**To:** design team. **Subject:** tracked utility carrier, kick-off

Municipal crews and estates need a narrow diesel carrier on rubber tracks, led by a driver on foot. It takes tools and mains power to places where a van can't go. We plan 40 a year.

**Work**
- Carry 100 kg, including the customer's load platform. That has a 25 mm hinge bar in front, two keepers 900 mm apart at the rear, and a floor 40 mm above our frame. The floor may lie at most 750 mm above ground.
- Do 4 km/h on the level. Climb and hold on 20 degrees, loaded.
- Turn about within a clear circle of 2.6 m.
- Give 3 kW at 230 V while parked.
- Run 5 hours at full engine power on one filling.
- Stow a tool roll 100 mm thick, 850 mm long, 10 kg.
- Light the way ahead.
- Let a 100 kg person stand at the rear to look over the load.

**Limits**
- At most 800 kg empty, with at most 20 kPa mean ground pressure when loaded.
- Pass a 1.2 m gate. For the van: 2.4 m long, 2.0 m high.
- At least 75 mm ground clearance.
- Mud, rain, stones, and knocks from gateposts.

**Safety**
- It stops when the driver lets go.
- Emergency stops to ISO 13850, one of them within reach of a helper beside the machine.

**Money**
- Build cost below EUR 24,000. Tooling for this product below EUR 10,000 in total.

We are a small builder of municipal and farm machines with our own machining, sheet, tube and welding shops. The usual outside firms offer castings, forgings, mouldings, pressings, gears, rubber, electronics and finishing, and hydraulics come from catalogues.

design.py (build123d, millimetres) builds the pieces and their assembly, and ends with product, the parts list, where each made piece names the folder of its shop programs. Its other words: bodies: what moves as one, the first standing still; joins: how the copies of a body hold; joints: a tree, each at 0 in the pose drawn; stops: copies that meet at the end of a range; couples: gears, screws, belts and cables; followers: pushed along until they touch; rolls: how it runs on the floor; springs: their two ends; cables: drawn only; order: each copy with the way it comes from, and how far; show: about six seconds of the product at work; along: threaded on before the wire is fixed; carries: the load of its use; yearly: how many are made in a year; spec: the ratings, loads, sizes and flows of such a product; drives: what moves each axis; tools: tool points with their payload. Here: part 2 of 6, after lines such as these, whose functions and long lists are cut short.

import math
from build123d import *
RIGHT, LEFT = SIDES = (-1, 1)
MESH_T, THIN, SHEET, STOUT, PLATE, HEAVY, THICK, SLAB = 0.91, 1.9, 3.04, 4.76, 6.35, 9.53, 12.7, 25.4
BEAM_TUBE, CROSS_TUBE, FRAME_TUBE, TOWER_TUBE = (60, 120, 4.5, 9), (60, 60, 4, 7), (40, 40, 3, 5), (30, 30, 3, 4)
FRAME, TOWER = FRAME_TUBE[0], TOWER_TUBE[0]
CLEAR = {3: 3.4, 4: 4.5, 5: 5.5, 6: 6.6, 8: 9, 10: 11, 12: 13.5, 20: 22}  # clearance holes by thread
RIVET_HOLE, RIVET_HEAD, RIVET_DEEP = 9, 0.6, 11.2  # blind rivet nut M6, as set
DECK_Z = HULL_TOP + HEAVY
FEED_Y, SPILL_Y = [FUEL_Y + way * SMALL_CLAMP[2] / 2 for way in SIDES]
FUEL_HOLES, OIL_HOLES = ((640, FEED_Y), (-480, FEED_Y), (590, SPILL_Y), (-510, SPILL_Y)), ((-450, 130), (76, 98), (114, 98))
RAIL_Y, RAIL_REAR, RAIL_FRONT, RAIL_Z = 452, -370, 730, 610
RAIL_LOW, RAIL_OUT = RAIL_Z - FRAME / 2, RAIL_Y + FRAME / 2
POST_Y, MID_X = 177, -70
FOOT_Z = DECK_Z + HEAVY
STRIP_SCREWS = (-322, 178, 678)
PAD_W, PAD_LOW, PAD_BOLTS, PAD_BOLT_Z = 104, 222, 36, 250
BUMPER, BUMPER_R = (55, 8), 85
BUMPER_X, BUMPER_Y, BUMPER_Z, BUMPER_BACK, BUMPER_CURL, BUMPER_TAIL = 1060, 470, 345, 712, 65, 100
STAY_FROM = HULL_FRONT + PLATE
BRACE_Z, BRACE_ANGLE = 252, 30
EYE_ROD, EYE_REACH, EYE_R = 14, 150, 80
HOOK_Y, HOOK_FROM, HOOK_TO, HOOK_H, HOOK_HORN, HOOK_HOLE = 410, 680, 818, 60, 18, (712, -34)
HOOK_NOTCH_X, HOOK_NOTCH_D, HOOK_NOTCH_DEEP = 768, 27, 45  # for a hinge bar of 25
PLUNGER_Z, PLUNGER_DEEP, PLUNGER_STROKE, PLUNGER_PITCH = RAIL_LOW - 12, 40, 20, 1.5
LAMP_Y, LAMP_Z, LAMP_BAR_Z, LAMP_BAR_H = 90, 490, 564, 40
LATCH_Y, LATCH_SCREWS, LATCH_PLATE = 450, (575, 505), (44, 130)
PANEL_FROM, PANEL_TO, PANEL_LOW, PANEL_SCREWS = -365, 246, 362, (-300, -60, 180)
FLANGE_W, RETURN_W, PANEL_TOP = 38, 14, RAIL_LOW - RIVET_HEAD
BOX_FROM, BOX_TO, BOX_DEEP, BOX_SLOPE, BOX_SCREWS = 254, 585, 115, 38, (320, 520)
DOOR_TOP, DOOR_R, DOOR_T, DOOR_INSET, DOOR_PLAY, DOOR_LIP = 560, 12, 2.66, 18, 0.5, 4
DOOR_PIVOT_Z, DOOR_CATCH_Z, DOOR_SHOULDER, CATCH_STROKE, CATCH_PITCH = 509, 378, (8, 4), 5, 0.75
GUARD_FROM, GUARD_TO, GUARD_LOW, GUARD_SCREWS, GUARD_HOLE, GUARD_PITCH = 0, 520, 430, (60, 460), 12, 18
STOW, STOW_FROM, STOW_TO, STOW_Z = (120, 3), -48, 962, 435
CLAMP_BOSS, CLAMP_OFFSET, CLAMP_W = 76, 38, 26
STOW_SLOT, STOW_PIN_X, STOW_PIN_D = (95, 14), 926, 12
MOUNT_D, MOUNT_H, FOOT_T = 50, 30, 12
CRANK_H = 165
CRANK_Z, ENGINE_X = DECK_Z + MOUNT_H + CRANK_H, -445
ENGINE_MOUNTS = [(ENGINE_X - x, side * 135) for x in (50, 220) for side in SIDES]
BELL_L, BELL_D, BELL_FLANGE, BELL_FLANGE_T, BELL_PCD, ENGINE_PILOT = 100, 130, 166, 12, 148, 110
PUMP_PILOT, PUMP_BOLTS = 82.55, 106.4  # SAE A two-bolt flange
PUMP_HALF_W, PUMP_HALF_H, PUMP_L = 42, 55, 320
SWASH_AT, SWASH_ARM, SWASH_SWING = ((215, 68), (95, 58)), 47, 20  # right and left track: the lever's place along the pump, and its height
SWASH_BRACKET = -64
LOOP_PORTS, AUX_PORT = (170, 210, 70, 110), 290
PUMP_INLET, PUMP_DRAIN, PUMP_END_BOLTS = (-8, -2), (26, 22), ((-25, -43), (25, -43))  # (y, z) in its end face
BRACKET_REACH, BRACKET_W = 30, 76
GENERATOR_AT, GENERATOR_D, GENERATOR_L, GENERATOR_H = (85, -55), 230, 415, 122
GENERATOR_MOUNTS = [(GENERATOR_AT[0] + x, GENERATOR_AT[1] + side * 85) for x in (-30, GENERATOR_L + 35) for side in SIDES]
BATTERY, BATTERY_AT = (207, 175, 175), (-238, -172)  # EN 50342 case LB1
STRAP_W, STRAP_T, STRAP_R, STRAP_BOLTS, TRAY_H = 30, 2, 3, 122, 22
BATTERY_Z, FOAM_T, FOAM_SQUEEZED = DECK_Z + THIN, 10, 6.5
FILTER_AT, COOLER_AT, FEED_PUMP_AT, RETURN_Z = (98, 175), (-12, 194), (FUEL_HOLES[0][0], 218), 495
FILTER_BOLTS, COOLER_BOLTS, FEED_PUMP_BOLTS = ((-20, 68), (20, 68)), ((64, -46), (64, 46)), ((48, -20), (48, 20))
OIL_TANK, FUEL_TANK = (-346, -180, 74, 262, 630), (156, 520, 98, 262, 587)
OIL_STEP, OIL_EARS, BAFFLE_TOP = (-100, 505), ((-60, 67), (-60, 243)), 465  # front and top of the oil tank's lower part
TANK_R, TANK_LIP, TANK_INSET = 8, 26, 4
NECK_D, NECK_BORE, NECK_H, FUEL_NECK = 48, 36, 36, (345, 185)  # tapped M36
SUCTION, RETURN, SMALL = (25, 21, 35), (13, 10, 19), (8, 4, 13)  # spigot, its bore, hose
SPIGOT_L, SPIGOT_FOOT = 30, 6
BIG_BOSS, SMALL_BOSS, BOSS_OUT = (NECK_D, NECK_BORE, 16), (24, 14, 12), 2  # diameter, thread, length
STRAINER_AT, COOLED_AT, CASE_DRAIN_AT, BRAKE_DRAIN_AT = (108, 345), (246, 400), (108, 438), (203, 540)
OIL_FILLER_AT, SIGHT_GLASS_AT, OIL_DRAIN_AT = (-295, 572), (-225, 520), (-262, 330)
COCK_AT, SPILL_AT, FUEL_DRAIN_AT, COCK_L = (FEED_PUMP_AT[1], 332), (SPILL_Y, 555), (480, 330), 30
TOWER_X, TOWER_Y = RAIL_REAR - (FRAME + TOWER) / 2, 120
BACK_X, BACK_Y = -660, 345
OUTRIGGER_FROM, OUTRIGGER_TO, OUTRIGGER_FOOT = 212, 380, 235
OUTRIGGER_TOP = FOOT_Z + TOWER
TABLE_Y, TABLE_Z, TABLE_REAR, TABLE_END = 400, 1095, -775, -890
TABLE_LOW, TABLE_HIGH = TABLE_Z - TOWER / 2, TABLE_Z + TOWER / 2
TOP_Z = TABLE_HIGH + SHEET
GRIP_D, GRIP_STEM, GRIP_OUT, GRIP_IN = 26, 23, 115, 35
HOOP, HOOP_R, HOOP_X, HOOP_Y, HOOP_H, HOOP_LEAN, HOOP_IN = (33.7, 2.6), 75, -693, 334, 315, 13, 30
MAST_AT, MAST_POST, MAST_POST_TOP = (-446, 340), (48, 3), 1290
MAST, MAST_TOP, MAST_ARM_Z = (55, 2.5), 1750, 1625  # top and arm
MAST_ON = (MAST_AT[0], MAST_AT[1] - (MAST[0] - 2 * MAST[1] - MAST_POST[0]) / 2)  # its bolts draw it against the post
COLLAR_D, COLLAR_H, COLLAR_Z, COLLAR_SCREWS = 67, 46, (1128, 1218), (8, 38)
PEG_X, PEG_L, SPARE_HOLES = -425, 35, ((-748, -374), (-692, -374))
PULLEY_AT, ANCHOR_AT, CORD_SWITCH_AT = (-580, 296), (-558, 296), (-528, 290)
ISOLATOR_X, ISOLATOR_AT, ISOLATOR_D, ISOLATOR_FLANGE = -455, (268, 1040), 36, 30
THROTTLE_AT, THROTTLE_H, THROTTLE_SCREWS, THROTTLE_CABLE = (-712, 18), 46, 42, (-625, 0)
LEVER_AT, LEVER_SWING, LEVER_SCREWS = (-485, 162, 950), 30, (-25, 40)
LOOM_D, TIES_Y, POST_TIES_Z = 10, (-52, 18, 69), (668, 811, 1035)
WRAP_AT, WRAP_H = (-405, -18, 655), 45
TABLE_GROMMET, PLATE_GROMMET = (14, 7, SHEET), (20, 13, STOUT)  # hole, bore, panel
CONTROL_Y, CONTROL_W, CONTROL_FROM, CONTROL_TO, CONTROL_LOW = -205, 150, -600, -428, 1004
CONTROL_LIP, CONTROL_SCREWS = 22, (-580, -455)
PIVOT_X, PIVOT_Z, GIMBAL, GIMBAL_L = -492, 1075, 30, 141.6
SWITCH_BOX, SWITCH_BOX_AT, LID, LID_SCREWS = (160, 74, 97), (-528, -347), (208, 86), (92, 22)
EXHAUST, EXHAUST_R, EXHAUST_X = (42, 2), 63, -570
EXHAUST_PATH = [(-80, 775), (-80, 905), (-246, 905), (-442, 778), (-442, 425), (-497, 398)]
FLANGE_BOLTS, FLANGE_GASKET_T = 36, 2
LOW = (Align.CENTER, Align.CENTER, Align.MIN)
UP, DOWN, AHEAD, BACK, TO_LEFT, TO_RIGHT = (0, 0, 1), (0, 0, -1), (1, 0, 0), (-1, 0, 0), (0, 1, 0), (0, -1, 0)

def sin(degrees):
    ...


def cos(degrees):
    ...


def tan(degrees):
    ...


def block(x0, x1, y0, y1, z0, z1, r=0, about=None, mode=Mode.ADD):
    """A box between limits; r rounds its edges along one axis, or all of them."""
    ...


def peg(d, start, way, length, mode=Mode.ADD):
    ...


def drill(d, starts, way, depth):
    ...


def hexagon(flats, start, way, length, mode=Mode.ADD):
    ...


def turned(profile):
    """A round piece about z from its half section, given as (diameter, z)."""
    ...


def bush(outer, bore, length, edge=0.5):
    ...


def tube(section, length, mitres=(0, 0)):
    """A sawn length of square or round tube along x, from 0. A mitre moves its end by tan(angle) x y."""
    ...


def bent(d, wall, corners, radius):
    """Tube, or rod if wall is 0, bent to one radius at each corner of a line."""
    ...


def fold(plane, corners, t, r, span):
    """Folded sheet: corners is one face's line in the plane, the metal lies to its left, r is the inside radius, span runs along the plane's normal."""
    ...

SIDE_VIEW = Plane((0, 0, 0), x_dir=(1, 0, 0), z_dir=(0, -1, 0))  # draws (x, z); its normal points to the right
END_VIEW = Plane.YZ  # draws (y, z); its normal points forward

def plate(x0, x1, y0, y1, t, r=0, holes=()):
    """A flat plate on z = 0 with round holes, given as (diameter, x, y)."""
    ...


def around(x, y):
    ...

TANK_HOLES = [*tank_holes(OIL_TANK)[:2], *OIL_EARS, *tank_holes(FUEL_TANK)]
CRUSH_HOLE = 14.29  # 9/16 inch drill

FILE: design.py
def make_bumper_pad():
    """Ties a front post to the hull's nose, and carries stay and brace."""
    neck, top = FRAME / 2 + 6, BUMPER_Z + FRAME / 2 + 8
    with BuildPart() as pad:
        with BuildSketch() as outline:
            Polygon((-PAD_W / 2, PAD_LOW), (PAD_W / 2, PAD_LOW), (PAD_W / 2, PAD_BOLT_Z + 25), (neck, DECK_Z), (neck, top), (-neck, top), (-neck, DECK_Z), (-PAD_W / 2, PAD_BOLT_Z + 25), align=None)
            fillet(outline.vertices(), 6)
            with Locations((-PAD_BOLTS, PAD_BOLT_Z), (PAD_BOLTS, PAD_BOLT_Z)):
                Circle(CLEAR[10] / 2, mode=Mode.SUBTRACT)
        extrude(amount=PLATE)
    return pad.part


def make_bumper_stay():
    with BuildPart() as stay:
        add(tube(FRAME_TUBE, BUMPER_X - STAY_FROM - FRAME / 2))
        drill(BUMPER[0], [(BUMPER_X - STAY_FROM, 0, -FRAME)], UP, 2 * FRAME)  # coped to the bumper
    return stay.part


def make_bumper_brace():
    return tube(TOWER_TUBE, (BUMPER_Z - FRAME / 2 - BRACE_Z) / sin(BRACE_ANGLE), (BRACE_ANGLE, BRACE_ANGLE - 90))


BUMPER_HALF = [(BUMPER_BACK - BUMPER_TAIL * cos(BUMPER_CURL), BUMPER_Y - BUMPER_TAIL * sin(BUMPER_CURL)), (BUMPER_BACK, BUMPER_Y), (BUMPER_X, BUMPER_Y)]
BUMPER_LINE = [(x, -y, 0) for x, y in BUMPER_HALF] + [(x, y, 0) for x, y in BUMPER_HALF[::-1]]
EYE_LINE = [(-EYE_REACH, -BUMPER[0] / 2, 0), (-EYE_REACH, -EYE_REACH, 0), (-BUMPER[0] / 2, -EYE_REACH, 0)]


def make_bumper():
    return bent(*BUMPER, BUMPER_LINE, BUMPER_R)


def make_corner_eye():
    return bent(EYE_ROD, 0, EYE_LINE, EYE_R)


def make_platform_hook():
    """Takes the hinge bar of a load platform, which lies 3 under the shot plunger; z = 0 is one flank, y = 0 the rail's underside."""
    r, mouth = HOOK_NOTCH_D / 2, (HOOK_FROM, PLUNGER_Z - RAIL_LOW, SLAB / 2)
    with BuildPart() as hook:
        with BuildSketch():
            Polygon((HOOK_FROM, 0), (HOOK_FROM, -HOOK_H), (HOOK_TO, -HOOK_H), (HOOK_TO - 9, -HOOK_HORN), (HOOK_NOTCH_X, -HOOK_HORN), (HOOK_NOTCH_X, 0), align=None)
            with Locations((HOOK_NOTCH_X, 0)):
                SlotOverall(2 * HOOK_NOTCH_DEEP, 2 * r, rotation=90, mode=Mode.SUBTRACT)
        extrude(amount=SLAB)
        drill(10.2, [mouth], AHEAD, HOOK_NOTCH_X - HOOK_FROM)
        drill(16, [mouth], AHEAD, PLUNGER_DEEP + 6)
        drill(8, [(*HOOK_HOLE, 0)], UP, SLAB)
    return hook.part


PLUNGER_TIP, PLUNGER_HANDLE, PLUNGER_COLLAR = HOOK_NOTCH_X - HOOK_NOTCH_D / 2 - HOOK_FROM, -PLUNGER_STROKE - 12, (10, 14)


def make_plunger_body():
    """The hook's rear face lies on z = 0."""
    with BuildPart() as body:
        hexagon(19, (0, 0, 0), DOWN, 6)
        peg(16, (0, 0, 0), UP, PLUNGER_DEEP)
        drill(10.1, [(0, 0, -6)], UP, PLUNGER_DEEP + 6)
        drill(12.2, [(0, 0, PLUNGER_COLLAR[0])], UP, PLUNGER_COLLAR[1] - PLUNGER_COLLAR[0] + PLUNGER_STROKE)
    return body.part


def make_plunger():
    """The spring bolt's pin, drawn back into its rest; shot, it reaches over the hinge bar."""
    low, high = PLUNGER_COLLAR
    with BuildPart() as plunger:
        add(turned([(0, PLUNGER_HANDLE - 6), (10, PLUNGER_HANDLE - 6), (10, low), (12, low), (12, high), (10, high), (10, PLUNGER_TIP - 2), (7, PLUNGER_TIP), (0, PLUNGER_TIP)]))
        peg(8, (0, 0, PLUNGER_HANDLE), AHEAD, 50)
    return plunger.part


def make_plunger_grip():
    with BuildPart() as grip:
        peg(16, (42, 0, PLUNGER_HANDLE), AHEAD, 52)
        fillet(grip.edges().filter_by(GeomType.CIRCLE), 3)
        drill(8, [(42, 0, PLUNGER_HANDLE)], AHEAD, 8)
    return grip.part


def make_lamp_bar():
    reach = POST_Y + FRAME / 2 - 8
    return plate(-reach, reach, -LAMP_BAR_H / 2, LAMP_BAR_H / 2, PLATE, 3, [(CLEAR[8], side * LAMP_Y, 0) for side in SIDES])


LAMP, LAMP_BOLT_H = (124, 116, 94), LAMP_BAR_Z - LAMP_Z  # width, height, depth


def make_work_lamp():
    """Its back lies on x = 0 and the beam runs along x."""
    w, h, deep = LAMP
    with BuildPart() as lamp:
        for x, shrink in ((3, 34), (34, 4)):
            with BuildSketch(END_VIEW.offset(x)):
                RectangleRounded(w - shrink, h - shrink, 14)
        loft(ruled=True)
        block(34, deep - 10, 2 - w / 2, w / 2 - 2, 2 - h / 2, h / 2 - 2, 14, Axis.X)
        block(deep - 12, deep, -w / 2, w / 2, -h / 2, h / 2, 15, Axis.X)
        block(deep - 26, deep, 11 - w / 2, w / 2 - 11, 11 - h / 2, h / 2 - 11, 9, Axis.X, Mode.SUBTRACT)
        with BuildSketch(SIDE_VIEW):  # swivel bracket
            Polygon((0, 36), (58, 36), (58, h / 2), (14, LAMP_BOLT_H + 12), (0, LAMP_BOLT_H + 12), align=None)
        extrude(amount=17, both=True)
        drill(8, [(0, 0, LAMP_BOLT_H)], AHEAD, 13)
    return lamp.part


def make_lamp_reflector():
    w, h, deep = LAMP
    with BuildPart() as reflector:
        block(deep - 26, deep - 6, 11 - w / 2, w / 2 - 11, 11 - h / 2, h / 2 - 11, 9, Axis.X)
        for x, shrink in ((deep - 24, 80), (deep - 6, 26)):
            with BuildSketch(END_VIEW.offset(x)):
                RectangleRounded(w - shrink, h - shrink, 7)
        loft(ruled=True, mode=Mode.SUBTRACT)
    return reflector.part


def make_lamp_lens():
    w, h, deep = LAMP
    with BuildPart() as lens:
        block(deep - 6, deep - 1, 11 - w / 2, w / 2 - 11, 11 - h / 2, h / 2 - 11, 9, Axis.X)
        chamfer(lens.faces().sort_by(Axis.X)[-1].edges(), 2)
    return lens.part


def make_latch_plate():
    low = LATCH_SCREWS[1] - 15
    return plate(-LATCH_PLATE[0] / 2, LATCH_PLATE[0] / 2, low, low + LATCH_PLATE[1], STOUT, 4, [(CLEAR[6], 0, z) for z in LATCH_SCREWS])


def make_hook_latch():
    """Adjustable toggle latch that holds the platform down; its base lies on x = 0, it stands out to the rear."""
    top = LATCH_SCREWS[0]
    with BuildPart() as latch:
        block(-9, 0, -14, 14, LATCH_SCREWS[1] - 10, top + 10, 3, Axis.X)
        block(-30, -9, -12, 12, top - 34, top - 4, 4, Axis.Y)
        add(bent(6, 0, [(-24, 0, top - 10), (-36, 0, top + 72), (12, 0, top + 72)], 8))
        drill(6, [(0, 0, z) for z in LATCH_SCREWS], BACK, 8.5)
    return latch.part


def make_latch_lever():
    with BuildPart() as lever:
        block(-34, -12, -14, 14, LATCH_SCREWS[0] - 96, LATCH_SCREWS[0] - 34, 7, Axis.X)
    return lever.part


def make_rail_strip():
    return plate(RAIL_REAR - FRAME / 2, RAIL_FRONT + FRAME / 2, -FRAME / 2, FRAME / 2, SHEET, 2, [(CLEAR[6], x, 0) for x in STRIP_SCREWS])


def make_side_panel():
    """y = 0 is its outer face."""
    with BuildPart() as panel:
        add(fold(END_VIEW, [(FLANGE_W, PANEL_TOP), (0, PANEL_TOP), (0, PANEL_LOW), (RETURN_W, PANEL_LOW)], SHEET, 3, (PANEL_FROM, PANEL_TO)))
        drill(CLEAR[6], [(x, FRAME / 2, PANEL_TOP) for x in PANEL_SCREWS], DOWN, SHEET)
    return panel.part


BOX_LINE = [(0, PANEL_LOW), (BOX_DEEP - BOX_SLOPE, PANEL_LOW), (BOX_DEEP, PANEL_LOW + BOX_SLOPE), (BOX_DEEP, PANEL_TOP), (0, PANEL_TOP)]
DOOR_FROM, DOOR_TO = BOX_FROM + SHEET + RIVET_HEAD + DOOR_PLAY, BOX_TO - SHEET - RIVET_HEAD - DOOR_PLAY


def make_box_shell():
    """The edge of its floor stops the door."""
    with BuildPart() as shell:
        add(fold(END_VIEW, [(DOOR_T, PANEL_LOW), *BOX_LINE[1:]], SHEET, 3, (BOX_FROM + SHEET, BOX_TO - SHEET)))
        drill(CLEAR[6], [(x, FRAME / 2, PANEL_TOP) for x in BOX_SCREWS], DOWN, SHEET)
        drill(18, [(x, FRAME / 2, PANEL_LOW) for x in BOX_SCREWS], UP, SHEET)  # drains, and the driver's way
    return shell.part


def make_box_end():
    with BuildPart() as end:
        with BuildSketch() as outline:
            Polygon(*BOX_LINE, align=None)
            fillet(outline.vertices(), 3)
        extrude(amount=SHEET)
        drill(DOOR_SHOULDER[0] + 0.2, [(DOOR_INSET, DOOR_PIVOT_Z, 0)], UP, SHEET)
        drill(8, [(DOOR_INSET, DOOR_CATCH_Z, 0)], UP, SHEET)  # tapped for the catch
    return end.part


def make_box_door():
    """An up-and-over flap on two shoulder screws; a finger lifts it by the lip under the box."""
    low, clear = PANEL_LOW + SHEET + 3, DOOR_T + 6
    with BuildPart() as door:
        add(fold(END_VIEW, [(FLANGE_W, DOOR_TOP), (0, DOOR_TOP), (0, PANEL_LOW - DOOR_LIP)], DOOR_T, DOOR_R, (DOOR_FROM + clear, DOOR_TO - clear)))
        add(fold(Plane.XY, [(DOOR_FROM, FLANGE_W), (DOOR_FROM, 0), (DOOR_TO, 0), (DOOR_TO, FLANGE_W)], DOOR_T, 3, (low, DOOR_TOP - DOOR_R - 6)))
        drill(RIVET_HOLE, [(DOOR_FROM, DOOR_INSET, DOOR_PIVOT_Z)], AHEAD, DOOR_TO - DOOR_FROM)
        drill(4.5, [(DOOR_TO, DOOR_INSET, DOOR_CATCH_Z)], BACK, DOOR_T)
    return door.part


def make_door_screw():  # DIN 923, M6; its shoulder seats on z = 0
    d, length = DOOR_SHOULDER
    with BuildPart() as screw:
        add(turned([(0, -12), (6, -12), (6, 0), (d, 0), (d, length), (13, length), (13, length + 2.5), (11.8, length + 3.1), (0, length + 3.1)]))
        block(-7, 7, -0.8, 0.8, length + 1.6, length + 4, mode=Mode.SUBTRACT)
    return screw.part


def make_catch_body():
    """The box's end lies on z = 0."""
    with BuildPart() as body:
        hexagon(10, (0, 0, 0), UP, 3)
        add(turned([(0, -SHEET), (8, -SHEET), (8, 9), (0, 9)]))
        drill(4.1, [(0, 0, 9)], DOWN, 9 + SHEET)
        drill(6.2, [(0, 0, 0)], UP, CATCH_STROKE + 2)
    return body.part


def make_catch_pin():
    tip = -SHEET - CATCH_STROKE + 0.4
    return turned([(0, tip), (3, tip), (4, tip + 0.5), (4, 0), (6, 0), (6, 2), (4, 2), (4, 9), (14, 9), (15, 12), (13, 14), (0, 14)])


def make_bay_guard():
    """Square-hole sheet on the left; y = 0 is its outer face."""
    columns, rows = int((GUARD_TO - GUARD_FROM) / GUARD_PITCH) - 1, int((PANEL_TOP - GUARD_LOW) / GUARD_PITCH) - 1
    with BuildPart() as guard:
        add(fold(END_VIEW, [(-RETURN_W, GUARD_LOW), (0, GUARD_LOW), (0, PANEL_TOP), (-FLANGE_W, PANEL_TOP)], SHEET, 3, (GUARD_FROM, GUARD_TO)))
        with Locations(lengthwise(0) * Pos((GUARD_FROM + GUARD_TO) / 2, (GUARD_LOW + PANEL_TOP) / 2)), GridLocations(GUARD_PITCH, GUARD_PITCH, columns, rows):
            Box(GUARD_HOLE, GUARD_HOLE, 3 * SHEET, mode=Mode.SUBTRACT)
        drill(CLEAR[6], [(x, -FRAME / 2, PANEL_TOP) for x in GUARD_SCREWS], DOWN, SHEET)
    return guard.part


STOW_L = STOW_TO - STOW_FROM


def make_stowage_tube():
    with BuildPart() as part:
        add(tube(STOW, STOW_L))
        with BuildSketch():
            with Locations((STOW_L, 0)):
                SlotOverall(2 * STOW_SLOT[0], STOW_SLOT[1])
        extrude(amount=STOW[0], mode=Mode.SUBTRACT)
        drill(STOW_PIN_D + 0.5, [(STOW_PIN_X - STOW_FROM, -STOW[0] / 2, 0)], TO_LEFT, STOW[0])
    return part.part


def make_stowage_floor():  # with a drain
    with BuildPart() as floor:
        Cylinder(STOW[0] / 2 - 1.5, SHEET, align=LOW)
        drill(8, [(0, 12 - STOW[0] / 2, 0)], UP, SHEET)
    return floor.part


def make_pipe_clamp():
    """About x, with its tapped foot to the left, on x = 0, and its screw on the right."""
    r, start, end = STOW[0] / 2, CLAMP_OFFSET - CLAMP_W / 2, CLAMP_OFFSET + CLAMP_W / 2
    with BuildPart() as clamp:
        peg(STOW[0] + 8, (start, 0, 0), AHEAD, CLAMP_W)
        block(-14, end, r + 2, CLAMP_BOSS, -12, 12, 4, Axis.Y)
        for z in (-12, 8):
            block(start, end, -r - 22, 0, z, z + 4, 3, Axis.Z)
        peg(6, (CLAMP_OFFSET, -r - 13, -26), UP, 40)
        hexagon(10, (CLAMP_OFFSET, -r - 13, 12), UP, 5)
        drill(STOW[0], [(start, 0, 0)], AHEAD, CLAMP_W)
        drill(8, [(0, CLAMP_BOSS, 0)], TO_RIGHT, CLAMP_BOSS - r - 2)
    return clamp.part


def hanging_chain(top, links):
    """DIN 5685-A 3 x 16 chain that hangs from the wire at top; its first link lies across x."""
    r, straight, step = 4, 5.5, 15.98
    with BuildPart() as link:
        with BuildLine(END_VIEW):
            Line((-r, -straight), (-r, straight))
            ThreePointArc((-r, straight), (0, straight + r), (r, straight))
            Line((r, straight), (r, -straight))
            ThreePointArc((r, -straight), (0, -straight - r), (-r, -straight))
        with BuildSketch(Plane((0, -r, -straight))):
            Circle(1.5)
        sweep()
    return [Location((top[0], top[1], top[2] - step / 2 - step * k), (0, 0, 90 * (k % 2))) * link.part.solid() for k in range(links)]


def make_retaining_pin():
    """A clevis pin along y, with a ring and a chain at its head."""
    head = -STOW[0] / 2 - 0.3
    with BuildPart() as pin:
        peg(STOW_PIN_D, (0, head, 0), TO_LEFT, STOW[0] + 16)
        peg(22, (0, head, 0), TO_RIGHT, 5)
        peg(9, (0, head - 5, 0), TO_RIGHT, 26)
        with Locations(Location((0, head - 26, -6), (90, 0, 0))):
            Torus(8, 1.2)
        drill(4.2, [(0, STOW[0] / 2 + 6, -STOW_PIN_D)], UP, 2 * STOW_PIN_D)
    return Part([pin.part.solid(), *hanging_chain((0, head - 26, -12.8), 4)])


def make_linch_pin():
    """Its spring ring is folded over the clevis pin's end; a chain hangs from its head."""
    top = STOW_PIN_D / 2
    with BuildPart() as pin:
        peg(4, (0, 0, -16), UP, 24)
        block(-5, 5, -4, 8, top, top + 8, 2)
        peg(3, (0, 0, top + 4), AHEAD, 19)
        with Locations(Location((0, 5, 1.4), (90, 0, 0))):
            Torus(9, 1.25)
    return Part([pin.part.solid(), *hanging_chain((16, 0, top + 5.5), 6)])


# ---------------------------------------------------------------- power unit; bought units are drawn by their outside
def hose_tail(start, way, d=19, length=46):
    """A hose's swivel nut and crimped sleeve on a port."""
    hexagon(d + 3, start, way, 0.3 * length)
    peg(d + 3, start, way, length)


KNEE_OUT, KNEE_ON, KNEE_R = 32, 48, 18  # a bent hose fitting: port to knee, knee to hose, radius


def bent_tail(start, way, onward, d=19):
    """A hose's swivel nut, bent tube and crimped sleeve, on a port that leaves the hose no room to bend."""
    knee = Vector(start) + Vector(way) * KNEE_OUT
    mouth = knee + onward * KNEE_ON
    hexagon(d + 3, start, way, 12)
    add(bent(d - 5, 0, [start, knee, mouth], KNEE_R))
    peg(d + 3, mouth, -onward, 28)


def make_hose_end(d, thread):
    with BuildPart() as end:
        hose_tail((0, 0, 0), UP, d)
        peg(thread, (0, 0, 0), DOWN, 10)
    return end.part


def make_hose_elbow(d, thread, reach, drop):
    """Its thread points to -y, its hose hangs down."""
    with BuildPart() as elbow:
        peg(thread, (0, 0, 0), TO_RIGHT, 10)
        hexagon(d + 3, (0, 0, 0), TO_LEFT, 9)
        peg(d - 2, (0, 0, 0), TO_LEFT, reach)
        block(-d / 2, d / 2, reach - d / 2, reach + d / 2, -d / 2, d / 2, 0.2 * d)
        peg(d - 3, (0, reach, 0), DOWN, drop)
        hexagon(d + 3, (0, reach, -d), DOWN, 0.8 * d)
        peg(d + 4, (0, reach, -drop), UP, 0.45 * drop)
    return elbow.part


def make_rubber_mount():
    with BuildPart() as mount:
        add(turned([(0, -28), (8.8, -28), (10, -27.4), (10, 0), (MOUNT_D, 0), (MOUNT_D, 2.5), (MOUNT_D - 4, MOUNT_H / 2), (MOUNT_D, MOUNT_H - 2.5), (MOUNT_D, MOUNT_H),
                    (10, MOUNT_H), (10, MOUNT_H - 9), (0, MOUNT_H - 9)]))
    return mount.part


BELL_HOLES = around(BELL_PCD / 2 * cos(45), BELL_PCD / 2 * sin(45))
OUTLET = (EXHAUST_X - ENGINE_X, EXHAUST_PATH[0][0], EXHAUST_PATH[0][1] - FLANGE_GASKET_T - CRANK_Z)  # the silencer's outlet, on the engine
STARTER_AT, ENGINE_PLUG = (-120, 186, -40), (-40, -112, 20)
FUEL_NIPPLES = ((FUEL_HOLES[1][0] - ENGINE_X, -70), (FUEL_HOLES[3][0] - ENGINE_X, -40))


def make_engine():
    """Air-cooled single, about the crankshaft's axis where it leaves the flange."""
    with BuildPart() as engine:
        block(-272, -10, -112, 112, FOOT_T - CRANK_H - 2, 75, 14)
        block(-245, -25, -155, 155, -CRANK_H, FOOT_T - CRANK_H, 10, Axis.Z)
        peg(BELL_FLANGE, (0, 0, 0), BACK, 12)
        peg(ENGINE_PILOT - 0.1, (0, 0, 0), AHEAD, 4)
        peg(112, (-135, 28, 70), UP, 135)
        for k in range(9):  # cooling fins
            block(-212, -58, -48, 104, 86 + 13 * k, 90 + 13 * k, 24, Axis.Z)
        block(-215, -55, -42, 100, 204, 262, 10)
        block(-200, -70, -25, 82, 250, 300, 18)  # rocker cover
        block(-220, -40, 104, 200, 165, 288, 16)  # air cleaner
        peg(44, (-135, 90, 230), TO_LEFT, 20)
        peg(76, STARTER_AT, BACK, 152)
        block(-272, -256, 100, 190, -80, 0)
        peg(12, STARTER_AT, AHEAD, 14)
        block(ENGINE_PLUG[0] - 14, ENGINE_PLUG[0] + 14, -130, -100, ENGINE_PLUG[2] - 10, ENGINE_PLUG[2] + 12, 3)  # loom socket
        block(ENGINE_PLUG[0] - 44, ENGINE_PLUG[0] - 20, -128, -100, ENGINE_PLUG[2] - 14, ENGINE_PLUG[2] + 16, 3)  # its fuse
        peg(36, (-40, -70, 70), UP, 42)  # injection pump with its stop solenoid
        for x, z in FUEL_NIPPLES:
            peg(10, (x, 108, z), TO_LEFT, 18)
        drill(CLEAR[10], [(x - ENGINE_X, y, -CRANK_H) for x, y in ENGINE_MOUNTS], UP, FOOT_T)
        drill(8, [(0, y, z) for y, z in BELL_HOLES], BACK, 18)
        drill(35.2, [(4, 0, 0)], BACK, 64)
    return engine.part


def make_engine_cowl():
    with BuildPart() as cowl:
        block(-335, -272, -228, 228, -150, 262, 70, Axis.X)
        fillet(cowl.faces().sort_by(Axis.X)[0].edges(), 16)
        add(Rot(0, -90, 0) * turned([(0, 330), (220, 330), (190, 372), (0, 372)]))  # recoil starter
        with BuildSketch(END_VIEW.offset(-372)):
            with PolarLocations(66, 18):
                SlotOverall(38, 9)
        extrude(amount=4, mode=Mode.SUBTRACT)
    return cowl.part


def make_engine_silencer():
    """In its perforated guard."""
    with BuildPart() as silencer:
        block(-232, -8, -250, -128, 92, 312, 22)
        block(-58, -8, -180, -92, 116, 306, 16, Axis.X)
        block(OUTLET[0] - 50, OUTLET[0] + 50, -140, -42, 232, OUTLET[2])
        drill(9, [(-200 + 16 * i + 8 * (k % 2), -250, 122 + 16 * k) for i in range(10) for k in range(11)], TO_LEFT, 3)
        drill(12, [(-8, -220 + 20 * i + 10 * (k % 2), 132 + 19 * k) for i in range(6) for k in range(9)], BACK, 3)
        drill(EXHAUST[0] - 2 * EXHAUST[1], [OUTLET], DOWN, 25)
        drill(8, [(OUTLET[0] + way * FLANGE_BOLTS, *OUTLET[1:]) for way in SIDES], DOWN, 16)
    return silencer.part


def keyed_end(d, key, start, end, play=0, mode=Mode.ADD):
    """A shaft's end along x with its DIN 6885 key, or the bore that takes it."""
    peg(d + play, (start, 0, 0), AHEAD, end - start, mode)
    block(start, end, -(key + play) / 2, (key + play) / 2, 0, d / 2 + 0.37 * key + play, mode=mode)


def make_crankshaft():
    with BuildPart() as shaft:
        peg(35, (-59.8, 0, 0), AHEAD, 71.8)
        keyed_end(25, 8, 12, 42)
    return shaft.part


def make_jaw_coupling():
    with BuildPart() as coupling:
        add(Rot(0, 90, 0) * turned([(0, 12), (55, 12), (55, 42), (51, 42), (51, 58), (55, 58), (55, 88), (0, 88)]))
        keyed_end(25, 8, 12, 43, 0.02, Mode.SUBTRACT)
        keyed_end(22, 6, 57, 88, 0.02, Mode.SUBTRACT)
    return coupling.part


def make_bell_housing():
    """z runs from the engine to the pump"""
    with BuildPart() as bell:
        add(turned([(ENGINE_PILOT + 2, 0), (BELL_FLANGE, 0), (BELL_FLANGE, BELL_FLANGE_T), (BELL_D, BELL_FLANGE_T), (BELL_D, BELL_L - 1), (BELL_D - 2, BELL_L), (PUMP_PILOT, BELL_L),
                    (PUMP_PILOT, BELL_L - 26), (ENGINE_PILOT, BELL_L - 40), (ENGINE_PILOT, 1)]))
        drill(CLEAR[8], [(x, y, 0) for x, y in BELL_HOLES], UP, BELL_FLANGE_T)
        drill(10, [(side * PUMP_BOLTS / 2, 0, BELL_L) for side in SIDES], DOWN, 26)
    return bell.part


PUMP_CHARGE, NEUTRAL_SWITCH = (140, 24), (160, 22, PUMP_HALF_H + 22)
SWASH_WAYS = (1, -1)  # the levers point opposite ways, since the like motors face opposite ways
AUX_OUTLET, AUX_BEND, AUX_SWIVEL = (AUX_PORT, -20, -PUMP_HALF_H), 45, 25  # the gear pump's fitting points down, back and to the right
AUX_WAY = -Vector(sin(AUX_BEND) * cos(AUX_SWIVEL), sin(AUX_BEND) * sin(AUX_SWIVEL), cos(AUX_BEND))
CASE_WAY = (Vector(0, *CASE_DRAIN_AT) - (0, 0, CRANK_Z) - (0, *PUMP_DRAIN)).normalized()  # the case drain's fitting points down and to the left, at its spigot's axis


def make_tandem_pump():
    """Two swash-plate pumps, the charge pump and a gear pump for the generator, in one line from the flange"""
    w, h = PUMP_HALF_W, PUMP_HALF_H
    with BuildPart() as pump:
        with BuildSketch(END_VIEW):
            Circle(48)
            with Locations(*[(side * PUMP_BOLTS / 2, 0) for side in SIDES]):
                Circle(12)
            make_hull()
        extrude(amount=FOOT_T)
        peg(PUMP_PILOT - 0.05, (0, 0, 0), BACK, 6)
        block(FOOT_T, 250, 4 - w, w - 4, 4 - h, h - 4, 10, Axis.X)
        for start, end in ((FOOT_T + 14, 128), (134, 236)):
            block(start, end, -w, w, -h, h, 8, Axis.X)
        block(250, PUMP_L, -w, w, -h, 36, 8, Axis.X)
        for x in LOOP_PORTS:
            hose_tail((x, 0, -h), DOWN)
        bent_tail(AUX_OUTLET, DOWN, AUX_WAY)
        drill(33, [(PUMP_L, *PUMP_INLET)], BACK, 16)
        drill(10, [(PUMP_L, *p) for p in PUMP_END_BOLTS], BACK, 14)
        hose_tail((*PUMP_CHARGE, -h), DOWN, 10, 36)
        bent_tail((PUMP_L, *PUMP_DRAIN), AHEAD, CASE_WAY)
        peg(20, NEUTRAL_SWITCH, DOWN, 24)
        for x in (116, 200):  # bypass screws for towing
            hexagon(13, (x, 26, h), UP, 8)
        for (x, z), way in zip(SWASH_AT, SWASH_WAYS):  # trunnions, and the brackets for the control cables
            peg(30, (x, 0, h - 5), UP, z - h + 4.8)
            peg(12, (x, 0, z - 1), UP, 7.2)
            peg(18, (x, 0, z + 6.2), UP, 3)
            tip = x + way * SWASH_ARM
            block(tip - 11, tip + 11, SWASH_BRACKET - SHEET, 8 - w, 20, 26)
            block(tip - 11, tip + 11, SWASH_BRACKET - SHEET, SWASH_BRACKET, 20, z + 13)
            drill(CLEAR[8], [(tip, SWASH_BRACKET, z + 3)], TO_RIGHT, SHEET)
        drill(CLEAR[10], [(0, side * PUMP_BOLTS / 2, 0) for side in SIDES], AHEAD, FOOT_T)
        drill(30.2, [(-6, 0, 0)], AHEAD, 56)
    return pump.part

def make_pump_shaft():
    with BuildPart() as shaft:
        peg(30, (-12, 0, 0), AHEAD, 61.8)
        keyed_end(22, 6, -42, -12)
    return shaft.part


def make_swash_lever():
    with BuildPart() as lever:
        with BuildSketch():
            Circle(13)
            with Locations((SWASH_ARM, 0)):
                Circle(7)
            make_hull()
            Circle(6.05, mode=Mode.SUBTRACT)
        extrude(amount=6)
        peg(9, (SWASH_ARM, 0, -2), UP, 12)  # the cable's swivel
    return lever.part


def make_pump_bracket():
    """Sets the pump's end on a fifth mount, so that the power unit's centre of mass lies well between its mounts. z = 0 lies on the mount"""
    with BuildPart() as bracket:
        add(fold(SIDE_VIEW, [(0, CRANK_H + PUMP_END_BOLTS[0][1] + 14), (0, 0), (BRACKET_REACH + MOUNT_D / 2, 0)], PLATE, 7, (-BRACKET_W / 2, BRACKET_W / 2)))
        drill(CLEAR[10], [(0, y, CRANK_H + z) for y, z in PUMP_END_BOLTS], AHEAD, PLATE)
        drill(CLEAR[10], [(BRACKET_REACH, 0, 0)], UP, PLATE)
    return bracket.part


GENERATOR_END = GENERATOR_L + 105  # where its hoses leave


def make_generator():
    """Alternator with its hydraulic motor in front."""
    r, z = GENERATOR_D / 2, GENERATOR_H
    with BuildPart() as generator:
        add(Pos(0, 0, z) * Rot(0, 90, 0) * turned([(0, 0), (2 * r - 30, 0), (2 * r, 15), (2 * r, 90), (2 * r - 10, 90), (2 * r - 10, GENERATOR_L - 70), (2 * r, GENERATOR_L - 70),
                                                   (2 * r, GENERATOR_L - 20), (130, GENERATOR_L), (0, GENERATOR_L)]))
        block(GENERATOR_L, GENERATOR_L + 65, -45, 45, z - 45, z + 45, 14, Axis.X)
        for side in SIDES:
            hose_tail((GENERATOR_L + 65, 22 * side, z), AHEAD, length=40)
        for start, end in ((-50, 60), (GENERATOR_L - 55, GENERATOR_L + 55)):
            block(start, end, -105, 105, 0, FOOT_T, 12, Axis.Z)
        for x in (20, GENERATOR_L - 55):
            block(x, x + 35, -70, 70, FOOT_T, 50)
        block(110, 290, -118, -20, z + 20, z + 112, 8)  # breaker and sockets
        for x in (160, 240):
            peg(52, (x, -118, z + 78), TO_RIGHT, 14)
        with BuildSketch(END_VIEW):  # air inlets
            with Locations((0, z)), PolarLocations(68, 16):
                SlotOverall(44, 10)
        extrude(amount=5, mode=Mode.SUBTRACT)
        drill(CLEAR[10], [(x - GENERATOR_AT[0], y - GENERATOR_AT[1], 0) for x, y in GENERATOR_MOUNTS], UP, FOOT_T)
    return generator.part


def unit_foot(x0, x1, y0, y1, bolts):
    block(x0, x1, y0, y1, 0, 5, 5, Axis.Z)
    drill(CLEAR[8], [(*p, 0) for p in bolts], UP, 5)


RETURN_H, COOLER_HALF, FAN_Z, FEED_PUMP_H = RETURN_Z - DECK_Z, (22, 66), 110, 140
FILTER_INLETS = [(x - FILTER_AT[0], y - FILTER_AT[1], RETURN_H - 22) for x, y in OIL_HOLES[1:]]


def make_oil_filter():
    """About its can, which screws off downward and comes out to the left."""
    with BuildPart() as unit:
        unit_foot(-30, 30, -46, 80, FILTER_BOLTS)
        block(-20, 20, -46, -41, 5, RETURN_H)
        block(-2.5, 2.5, -41, 75, 5, 17)  # rib
        block(-34, 28, -90, 44, RETURN_H - 22, RETURN_H + 18, 6)
        add(turned([(0, 50), (64, 50), (76, 58), (76, RETURN_H - 22), (0, RETURN_H - 22)]))
        for port in FILTER_INLETS:
            hose_tail(port, DOWN)
        hose_tail((-34, 0, RETURN_H), BACK, length=16)
    return unit.part


def make_oil_cooler():
    """About its core, which stands across the machine"""
    a, b = COOLER_HALF
    with BuildPart() as unit:
        unit_foot(-a, 75, -b, b, COOLER_BOLTS)
        block(-a, a, -b, b, 4, RETURN_H + 18)
        for k in range(12):  # fins
            block(-a, 4 - a, 8 - b, b - 30, 30 + 13 * k, 37 + 13 * k, mode=Mode.SUBTRACT)
        peg(100, (a, 0, FAN_Z), AHEAD, 30)  # fan
        hose_tail((a, FILTER_AT[1] - COOLER_AT[1], RETURN_H), AHEAD, length=18)
        hose_tail((-a, COOLED_AT[0] - COOLER_AT[1], COOLED_AT[1] - DECK_Z), BACK, length=10)
    return unit.part


def make_feed_pump():
    """Electric pump on a filter with a water bowl, level with the tank's floor"""
    outlet = FEED_Y - FEED_PUMP_AT[1]
    with BuildPart() as unit:
        unit_foot(-30, 60, -31, 31, FEED_PUMP_BOLTS)
        add(turned([(0, 5), (60, 5), (60, 48), (56, 48), (56, 108), (60, 108), (60, 120), (40, 120), (40, 166), (34, 170), (0, 170)]))
        hose_tail((-28, 0, COCK_AT[1] - DECK_Z), BACK, SMALL[2], 16)
        block(-9, 9, outlet - 9, 0, FEED_PUMP_H - 9, FEED_PUMP_H + 9, 3)
        hose_tail((0, outlet, FEED_PUMP_H - 9), DOWN, SMALL[2], 21)
    return unit.part


POLES = [(way * 78, 58) for way in SIDES]  # plus at the rear
POLE_D, CLAMP_H, LUG_REACH = 18, 14, 20


def make_battery():
    """Its lead posts (EN 50342) are drawn in one with the case and without their taper"""
    l, w, h = BATTERY
    with BuildPart() as battery:
        block(-l / 2, l / 2, -w / 2, w / 2, 0, h, 4)
        for x, y in POLES:
            peg(POLE_D, (x, y, h), UP, 20)
    return battery.part


def make_pole_clamp():
    """A slit ring that its bolt draws shut, with the cable's lug toward -x"""
    with BuildPart() as clamp:
        peg(POLE_D + 9, (0, 0, 0), UP, CLAMP_H)
        block(-LUG_REACH, 22, -7, 7, 0, CLAMP_H, 2, Axis.Z)
        block(0, 22, -1, 1, 0, CLAMP_H, mode=Mode.SUBTRACT)
        peg(6, (16, -7, CLAMP_H / 2), TO_LEFT, 14)
        for side in SIDES:
            hexagon(10, (16, 6 * side, CLAMP_H / 2), (0, side, 0), 6)
        drill(POLE_D, [(0, 0, 0)], UP, CLAMP_H)
    return clamp.part


def make_main_fuse():
    """A hood over the plus clamp, with the fuse between pole and lug"""
    with BuildPart() as hood:
        block(-LUG_REACH, 26, -17, 17, 0, 34, 4, Axis.Z)
        block(-LUG_REACH, 23, -14.5, 14.5, 0, CLAMP_H, mode=Mode.SUBTRACT)
        drill(POLE_D + 1, [(0, 0, 0)], UP, 18)
    return hood.part


def make_battery_pad():
    return plate(-BATTERY[0] / 2 + 12, BATTERY[0] / 2 - 12, -STRAP_W / 2, STRAP_W / 2, FOAM_T)


def make_battery_tray():
    b, end = BATTERY[1] / 2 + 0.4 + THIN, STRAP_BOLTS + 12
    with BuildPart() as tray:
        add(fold(END_VIEW, [(-b, TRAY_H), (-b, 0), (b, 0), (b, TRAY_H)], THIN, 2, (-end, end)))
        drill(CLEAR[8], [(way * STRAP_BOLTS, 0, 0) for way in SIDES], UP, THIN)
    return tray.part


STRAP_HALF = [(STRAP_BOLTS + 12, 0), (BATTERY[0] / 2 + 0.4, 0), (BATTERY[0] / 2 + 0.4, BATTERY[2] + FOAM_SQUEEZED)]
STRAP_LINE = [(-x, z) for x, z in STRAP_HALF] + STRAP_HALF[::-1]  # its underside


def make_battery_strap():
    with BuildPart() as strap:
        add(fold(SIDE_VIEW, STRAP_LINE, STRAP_T, STRAP_R, (-STRAP_W / 2, STRAP_W / 2)))
        drill(CLEAR[8], [(way * STRAP_BOLTS, 0, 0) for way in SIDES], UP, STRAP_T)
    return strap.part


# ---------------------------------------------------------------- tanks, drawn where they stand
TANK_LOW = DECK_Z + STOUT


OIL_WALL, OIL_REAR_WALL, FUEL_WALL = OIL_STEP[0] - TANK_INSET, OIL_TANK[0] + TANK_INSET, FUEL_TANK[1] - TANK_INSET
OIL_UPPER_WALL, OIL_LID_Z = OIL_TANK[1] - TANK_INSET, OIL_TANK[4] - STOUT
OIL_INSIDE = (OIL_TANK[2] + SHEET, OIL_TANK[3] - SHEET)
BOSS_PLAY = 0.4


def make_oil_tank_floor():
    """Its front ears lie on both sides of a post's foot."""
    rear, _, right, left, _ = OIL_TANK
    (ear, right_ear), (_, left_ear) = OIL_EARS
    rear, front, tip = rear - TANK_LIP, OIL_STEP[0] + 3, ear + 12
    with BuildPart() as floor:
        with BuildSketch() as outline:
            Polygon((rear, right - 6), (front, right - 6), (front, right_ear - 13), (tip, right_ear - 13), (tip, right_ear + 13), (front + 1, right_ear + 13),
                    (front + 1, left_ear - 10), (tip, left_ear - 10), (tip, left + 6), (rear, left + 6), align=None)
            fillet(outline.vertices(), 4)
        extrude(amount=STOUT)
        drill(CLEAR[8], [(*p, 0) for p in TANK_HOLES[:4]], UP, STOUT)
    return floor.part


def make_oil_tank_shell():
    """The stepped front. The tank holds 8.3 l up to its sight glass; the air above takes the hot oil's swell and keeps the breather dry on a slope."""
    step = OIL_STEP[1] - TANK_INSET
    with BuildPart() as shell:
        add(fold(SIDE_VIEW, [(OIL_WALL, TANK_LOW), (OIL_WALL, step), (OIL_UPPER_WALL, step), (OIL_UPPER_WALL, OIL_LID_Z)], SHEET, TANK_R, (-OIL_INSIDE[1], -OIL_INSIDE[0])))
        drill(BIG_BOSS[0] + BOSS_PLAY, [(OIL_WALL, *STRAINER_AT)], BACK, SHEET)
        drill(RETURN[1], [(OIL_WALL, *p) for p in (COOLED_AT, CASE_DRAIN_AT)], BACK, SHEET)
    return shell.part


def oil_tank_side(bosses=()):
    rear, upper, (front, step) = *OIL_TANK[:2], OIL_STEP
    with BuildPart() as side:
        with BuildSketch() as outline:
            Polygon((rear, TANK_LOW), (front, TANK_LOW), (front, step), (upper, step), (upper, OIL_LID_Z), (rear, OIL_LID_Z), align=None)
            fillet([v for v in outline.vertices() if abs(v.Y - step) < 0.01], TANK_R)
        extrude(amount=SHEET)
        for boss, place in bosses:
            drill(boss[0] + BOSS_PLAY, [(*place, 0)], UP, SHEET)
    return side.part


def make_oil_tank_side():
    return oil_tank_side()


def make_oil_tank_port_side():
    return oil_tank_side([(BIG_BOSS, OIL_FILLER_AT), (BIG_BOSS, SIGHT_GLASS_AT), (SMALL_BOSS, OIL_DRAIN_AT)])


def make_oil_tank_end():
    return plate(*OIL_INSIDE, TANK_LOW, OIL_LID_Z, SHEET, 0, [(SMALL[1], *BRAKE_DRAIN_AT)])


def make_oil_tank_lid():
    rear, front, right, left, _ = OIL_TANK
    return plate(rear, front + 2, right - 4, left + 4, STOUT, 3)


def make_oil_tank_baffle():
    """Returning oil rises over it and sheds its air before it sinks to the strainer."""
    with BuildPart() as baffle:
        add(plate(*OIL_INSIDE, TANK_LOW, BAFFLE_TOP, SHEET, 0, [(NECK_BORE, *STRAINER_AT)]))
        chamfer(baffle.edges().filter_by(Axis.Z).group_by(Axis.Y)[0], 8)
    return baffle.part


def make_fuel_tank_floor():
    rear, front, right, left, _ = FUEL_TANK
    return plate(rear - TANK_LIP, front + TANK_LIP, right - 6, left + 6, STOUT, 6, [(CLEAR[8], *p) for p in TANK_HOLES[4:]])


def make_fuel_tank_shell():
    rear, front, right, left, top = FUEL_TANK
    with BuildPart() as shell:
        add(fold(END_VIEW, [(left, top), (right, top), (right, TANK_LOW)], SHEET, TANK_R, (rear, front)))
        drill(NECK_BORE, [(*FUEL_NECK, top)], DOWN, SHEET)
    return shell.part


def make_fuel_tank_side():
    rear, front, _, _, top = FUEL_TANK
    return plate(rear, front, TANK_LOW, top - SHEET, SHEET, 0, [(SMALL_BOSS[0] + BOSS_PLAY, *FUEL_DRAIN_AT)])


def fuel_tank_end(holes=()):
    _, _, right, left, top = FUEL_TANK
    gap = SHEET + 0.1
    with BuildPart() as end:
        add(plate(right + gap, left - gap, TANK_LOW, top - gap, SHEET, 0, holes))
        fillet(end.edges().filter_by(Axis.Z).group_by(Axis.Y)[-1].sort_by(Axis.X)[0], TANK_R)
    return end.part


def make_fuel_tank_end():
    return fuel_tank_end()


def make_fuel_tank_port_end():
    return fuel_tank_end([(SMALL_BOSS[0] + BOSS_PLAY, *COCK_AT), (SMALL[1], *SPILL_AT)])


def make_filler_neck():
    return bush(NECK_D, NECK_BORE, NECK_H)


def make_tank_boss():  # tapped M36 x 1.5
    return bush(*BIG_BOSS)


def make_drain_boss():  # tapped M14 x 1.5
    return bush(*SMALL_BOSS)


def spigot(d, bore, _):
    """With a foot to weld and a bead that keeps the hose on"""
    return turned([(bore, 0), (d + 8, 0), (d + 8, SPIGOT_FOOT), (d, SPIGOT_FOOT), (d, SPIGOT_L - 6), (d + 1, SPIGOT_L - 6), (d + 1, SPIGOT_L - 4), (d - 1, SPIGOT_L), (bore, SPIGOT_L)])


def make_return_spigot():
    return spigot(*RETURN)


def make_small_spigot():
    return spigot(*SMALL)


def make_hose_cuff(d, _, hose):
    """The end of a hose on its spigot, with the worm-drive clip drawn in one with it"""
    with BuildPart() as cuff:
        add(turned([(d, SPIGOT_FOOT + 1), (hose, SPIGOT_FOOT + 1), (hose, 11), (hose + 1.6, 11), (hose + 1.6, 20), (hose, 20), (hose, SPIGOT_L), (d, SPIGOT_L)]))
        peg(8, (hose / 2 + 3.5, -9, 15.5), TO_LEFT, 18)
    return cuff.part


def hose_barb(d, start):
    """Half section of a bought tail for a hose, from its foot to its mouth."""
    return [(d, start + SPIGOT_FOOT), (d, start + SPIGOT_L - 6), (d + 1, start + SPIGOT_L - 6), (d + 1, start + SPIGOT_L - 4), (d - 1, start + SPIGOT_L)]


def make_strainer():
    """Screws in from outside and reaches through the baffle; its gauze is left off the windows"""
    d, bore, _ = SUCTION
    with BuildPart() as strainer:
        add(turned([(0, -220), (33, -220), (33, -14), (NECK_BORE, -14), (NECK_BORE, 0), (d, 0), *hose_barb(d, 0), (0, SPIGOT_L)]))
        hexagon(41, (0, 0, 0), UP, SPIGOT_FOOT)
        drill(bore, [(0, 0, SPIGOT_L)], DOWN, SPIGOT_L + 216)
        for low in (-210, -155):
            block(-20, 20, -8, 8, low, low + 50, mode=Mode.SUBTRACT)
    return strainer.part


def make_sight_glass():
    with BuildPart() as glass:
        hexagon(41, (0, 0, 0), UP, 9)
        peg(NECK_BORE, (0, 0, 0), DOWN, 12)
        drill(28, [(0, 0, 9)], DOWN, 2)
    return glass.part


def make_drain_plug():  # DIN 910 with its sealing ring
    with BuildPart() as plug:
        add(turned([(0, -11), (SMALL_BOSS[1], -11), (SMALL_BOSS[1], 0), (19, 0), (19, 4), (0, 4)]))
        hexagon(13, (0, 0, 4), UP, 6)
    return plug.part


def make_fuel_cock():
    """Drawn open, with its handle along the flow"""
    with BuildPart() as cock:
        add(turned([(0, -10), (SMALL_BOSS[1], -10), (SMALL_BOSS[1], 0), (SMALL[0], 0), *hose_barb(SMALL[0], COCK_L), (0, COCK_L + SPIGOT_L)]))
        hexagon(19, (0, 0, 0), UP, COCK_L + SPIGOT_FOOT)
        peg(10, (0, 0, 22), AHEAD, 16)
        block(14, 21, -3, 3, 8, 36, 2)
        drill(SMALL[1], [(0, 0, -10)], UP, COCK_L + SPIGOT_L + 10)
    return cock.part


FILLER_REACH, FILLER_RISE = 36, 32


def make_oil_filler():
    """An elbow in the tank's outer wall, below the frame, that turns up along x"""
    with BuildPart() as filler:
        peg(NECK_BORE, (0, 0, -14), UP, 14 + FILLER_REACH)
        hexagon(41, (0, 0, 0), UP, 8)
        peg(40, (-20, 0, FILLER_REACH), AHEAD, 20 + FILLER_RISE)
    return filler.part


def make_oil_plug():
    """The filler's fluted breather screw cap"""
    with BuildPart() as cap:
        Cylinder(23, 18, align=LOW)
        fillet(cap.edges().sort_by(Axis.Z)[-1], 3)
        with PolarLocations(25, 8):
            Cylinder(5, 18, align=LOW, mode=Mode.SUBTRACT)
    return cap.part


def make_filler_cap():
    """A vented screw cap; its gasket lies on the neck's rim, z = 0."""
    return turned([(0, -14), (NECK_BORE - 2, -14), (NECK_BORE, -13), (NECK_BORE, 0), (NECK_D + 2, 0), (NECK_D + 2, 12), (40, 14), (40, 20), (0, 20)])


def make_filler_knob():
    with BuildPart() as knob:
        peg(54, (0, 0, 20), UP, 11)
        fillet(knob.edges().sort_by(Axis.Z)[-1], 7)
    return knob.part


def make_hose_sleeve():
    """Wraps the valve's two hoses where they pass the rear rail."""
    with BuildPart() as sleeve:
        with BuildSketch():
            SlotCenterToCenter(RETURN[2], RETURN[2] + 5)
            SlotCenterToCenter(RETURN[2], RETURN[2], mode=Mode.SUBTRACT)
        extrude(amount=WRAP_H)
    return sleeve.part


# ---------------------------------------------------------------- tower and table
def make_tower_post():
    with BuildPart() as post:
        add(tube(TOWER_TUBE, TABLE_LOW - FOOT_Z))
        drill(CRUSH_HOLE, [(RAIL_Z - FOOT_Z, 0, -TOWER / 2)], UP, TOWER)
    return post.part


def make_back_post():
    with BuildPart() as post:
        add(tube(TOWER_TUBE, TABLE_LOW - OUTRIGGER_TOP))
        drill(RIVET_HOLE, [(HANGER_SCREW_Z - OUTRIGGER_TOP, 0, -TOWER / 2)], UP, TOWER_TUBE[2])  # holds the exhaust on the right, vents the post on the left
    return post.part


def make_outrigger():
    return tube(TOWER_TUBE, OUTRIGGER_TO - OUTRIGGER_FROM)


def make_table_front():
    return tube(TOWER_TUBE, 2 * TABLE_Y, (45, -45))


def make_table_side():
    return tube(TOWER_TUBE, TOWER_X - TABLE_END, (0, -45))


def make_table_rail():
    return tube(TOWER_TUBE, 2 * TABLE_Y - TOWER)


def make_table_grip():
    return turned([(0, -GRIP_IN), (GRIP_STEM - 2, -GRIP_IN), (GRIP_STEM, 1 - GRIP_IN), (GRIP_STEM, 0), (GRIP_D, 0), (GRIP_D, GRIP_OUT - 5), (GRIP_D - 8, GRIP_OUT), (0, GRIP_OUT)])


CONTROL_HOLES = [(x, CONTROL_Y + side * (CONTROL_W + CONTROL_LIP + 4) / 2) for x in CONTROL_SCREWS for side in SIDES]
LID_HOLES = around(*LID_SCREWS)
SWITCH_BOX_PLACES = [(SWITCH_BOX_AT[0] + x, SWITCH_BOX_AT[1] + y) for x, y in LID_HOLES]
THROTTLE_HOLES = [(THROTTLE_AT[0], THROTTLE_AT[1] + way * THROTTLE_SCREWS) for way in SIDES]
LEVER_HOLES = [(LEVER_AT[0] + x, LEVER_AT[1] + 32) for x in LEVER_SCREWS]
ISOLATOR_HOLES = [(ISOLATOR_X + ISOLATOR_FLANGE - 11, ISOLATOR_AT[0] + side * 17) for side in SIDES]
LEVER_W = 24
LEVER_REACH = (TOP_Z - LEVER_AT[2]) * tan(LEVER_SWING) + LEVER_W / 2 / cos(LEVER_SWING)  # the slot's end stops the lever


def make_table_top():
    """With the cut-outs for all controls"""
    holes = ([(CLEAR[6], *p) for p in (*CONTROL_HOLES, *THROTTLE_HOLES, *SWITCH_BOX_PLACES, *LEVER_HOLES, *ISOLATOR_HOLES, *SPARE_HOLES, ANCHOR_AT)] + [(12.2, *CORD_SWITCH_AT)]
             + [(MAST_POST[0] + 0.4, *MAST_AT), (TABLE_GROMMET[0], *THROTTLE_CABLE)] + [(HOOP[0] + 1.9, HOOP_X, side * HOOP_Y) for side in SIDES])
    with BuildPart() as top:
        add(plate(TABLE_REAR - 8, TOWER_X - 7, -TABLE_Y - 8, TABLE_Y + 8, SHEET, 4, holes))
        block(CONTROL_FROM - 2, CONTROL_TO + 2, CONTROL_Y - CONTROL_W / 2 - 4, CONTROL_Y + CONTROL_W / 2 + 4, 0, SHEET, 2, Axis.Z, Mode.SUBTRACT)
        block(PIVOT_X - 10, PIVOT_X + 10, CONTROL_Y - CONTROL_W / 2 - 9, CONTROL_Y + CONTROL_W / 2 + 9, 0, SHEET, 2, Axis.Z, Mode.SUBTRACT)
        block(LEVER_AT[0] - LEVER_REACH, LEVER_AT[0] + 28, LEVER_AT[1] - 16, LEVER_AT[1] + 16, 0, SHEET, 4, Axis.Z, Mode.SUBTRACT)
        with Locations(SWITCH_BOX_AT):
            Box(SWITCH_BOX[0] + 2, SWITCH_BOX[1] + 2, SHEET, align=LOW, mode=Mode.SUBTRACT)
        for y in TIES_Y:
            block(TOWER_X - 20, TOWER_X, y - 4, y + 4, 0, SHEET, mode=Mode.SUBTRACT)
    return top.part


HOOP_LINE = [(0, -HOOP_Y, -HOOP_IN), (0, -HOOP_Y, HOOP_H), (0, HOOP_Y, HOOP_H), (0, HOOP_Y, -HOOP_IN)]


def make_hoop():
    return bent(*HOOP, HOOP_LINE, HOOP_R)


def make_hoop_foot():
    """Between the table's rails: it holds a leg's end, so that the top sheet isn't bent."""
    x = HOOP_X - (TOWER + (SHEET - PLATE) / 2) * tan(HOOP_LEAN)
    return plate(TABLE_REAR + TOWER / 2, BACK_X - TOWER / 2, -30, 30, PLATE, 0, [(HOOP[0] + 2.6, x, 0)])


def make_loom_connector():
    """Sealed plug and socket of the bay loom, mated, about z."""
    return turned([(LOOM_D, -25), (16, -25), (20, -14), (20, -9), (24, -9), (24, 7), (20, 7), (20, 14), (16, 25), (LOOM_D, 25)])


# ---------------------------------------------------------------- mast with its trip cord
def make_mast_post():
    return tube(MAST_POST, MAST_POST_TOP - OUTRIGGER_TOP)


def make_mast_tie():
    return tube(TOWER_TUBE, MAST_AT[1] - MAST_POST[0] / 2 - TOWER_Y + TOWER / 2)


def make_mast():
    with BuildPart() as mast:
        add(tube(MAST, MAST_TOP - TOP_Z))
        drill(8, [(z + COLLAR_H / 2 - TOP_Z, 0, 0) for z in COLLAR_Z], TO_RIGHT, MAST[0])  # tapped with the collars; their bolts press on the post
    return mast.part


COLLAR_WAY = Vector(cos(45), -sin(45), 0)


def make_mast_collar():
    with BuildPart() as collar:
        add(bush(COLLAR_D, MAST[0] + 0.4, COLLAR_H, 1))
        drill(8, [(0, 0, COLLAR_H / 2)], TO_RIGHT, COLLAR_D)
        drill(4, [(0, 0, z) for z in COLLAR_SCREWS], COLLAR_WAY, COLLAR_D)
    return collar.part


def make_mast_arm():
    tip = (PULLEY_AT[0] - MAST_ON[0], PULLEY_AT[1] - MAST_ON[1])
    reach, big, small = math.hypot(*tip), MAST[0] / 2 + 12, 14
    flank = math.degrees(math.acos((big - small) / reach))
    with BuildPart() as arm:
        with BuildSketch(Plane(origin=(0, 0, 0), x_dir=(*tip, 0), z_dir=UP)):
            Circle(big)
            Polygon(*[(x + r * cos(flank), side * r * sin(flank)) for x, r, side in ((0, big, -1), (reach, small, -1), (reach, small, 1), (0, big, 1))], align=None)
            with Locations((reach, 0)):
                Circle(small)
                Circle(4, mode=Mode.SUBTRACT)
            Circle(MAST[0] / 2 + 0.2, mode=Mode.SUBTRACT)
        extrude(amount=HEAVY)
    return arm.part


PULLEY_R, PULLEY_DROP, CORD_SPRING = 24, 52, (24, 128)


def make_cord_pulley():
    """A sheave in a strap, hanging from its stud."""
    with BuildPart() as pulley:
        peg(8, (0, 0, 0), UP, 10)
        block(-9, 9, -9, 9, -PULLEY_DROP - 9, 0, 3, Axis.Y)
        add(Pos(0, 0, -PULLEY_DROP) * Rot(90, 0, 0) * turned([(0, -6), (2 * PULLEY_R + 6, -6), (2 * PULLEY_R + 6, -4), (2 * PULLEY_R - 3, -1.5), (2 * PULLEY_R - 3, 1.5),
                                                              (2 * PULLEY_R + 6, 4), (2 * PULLEY_R + 6, 6), (0, 6)]))
    return pulley.part


def make_cord_spring():
    """Close-wound tension spring with a screwed plug at each end."""
    d, length = CORD_SPRING
    coils = [p for k in range(20) for p in ((d - 5, 16 + k * length / 20), (d, 16 + (k + 0.3) * length / 20), (d, 16 + (k + 0.7) * length / 20))]
    return turned([(0, -12), (6, -12), (6, 0), (12, 0), (12, 12), *coils, (d - 5, 16 + length), (6, 24 + length), (6, 36 + length), (0, 36 + length)])
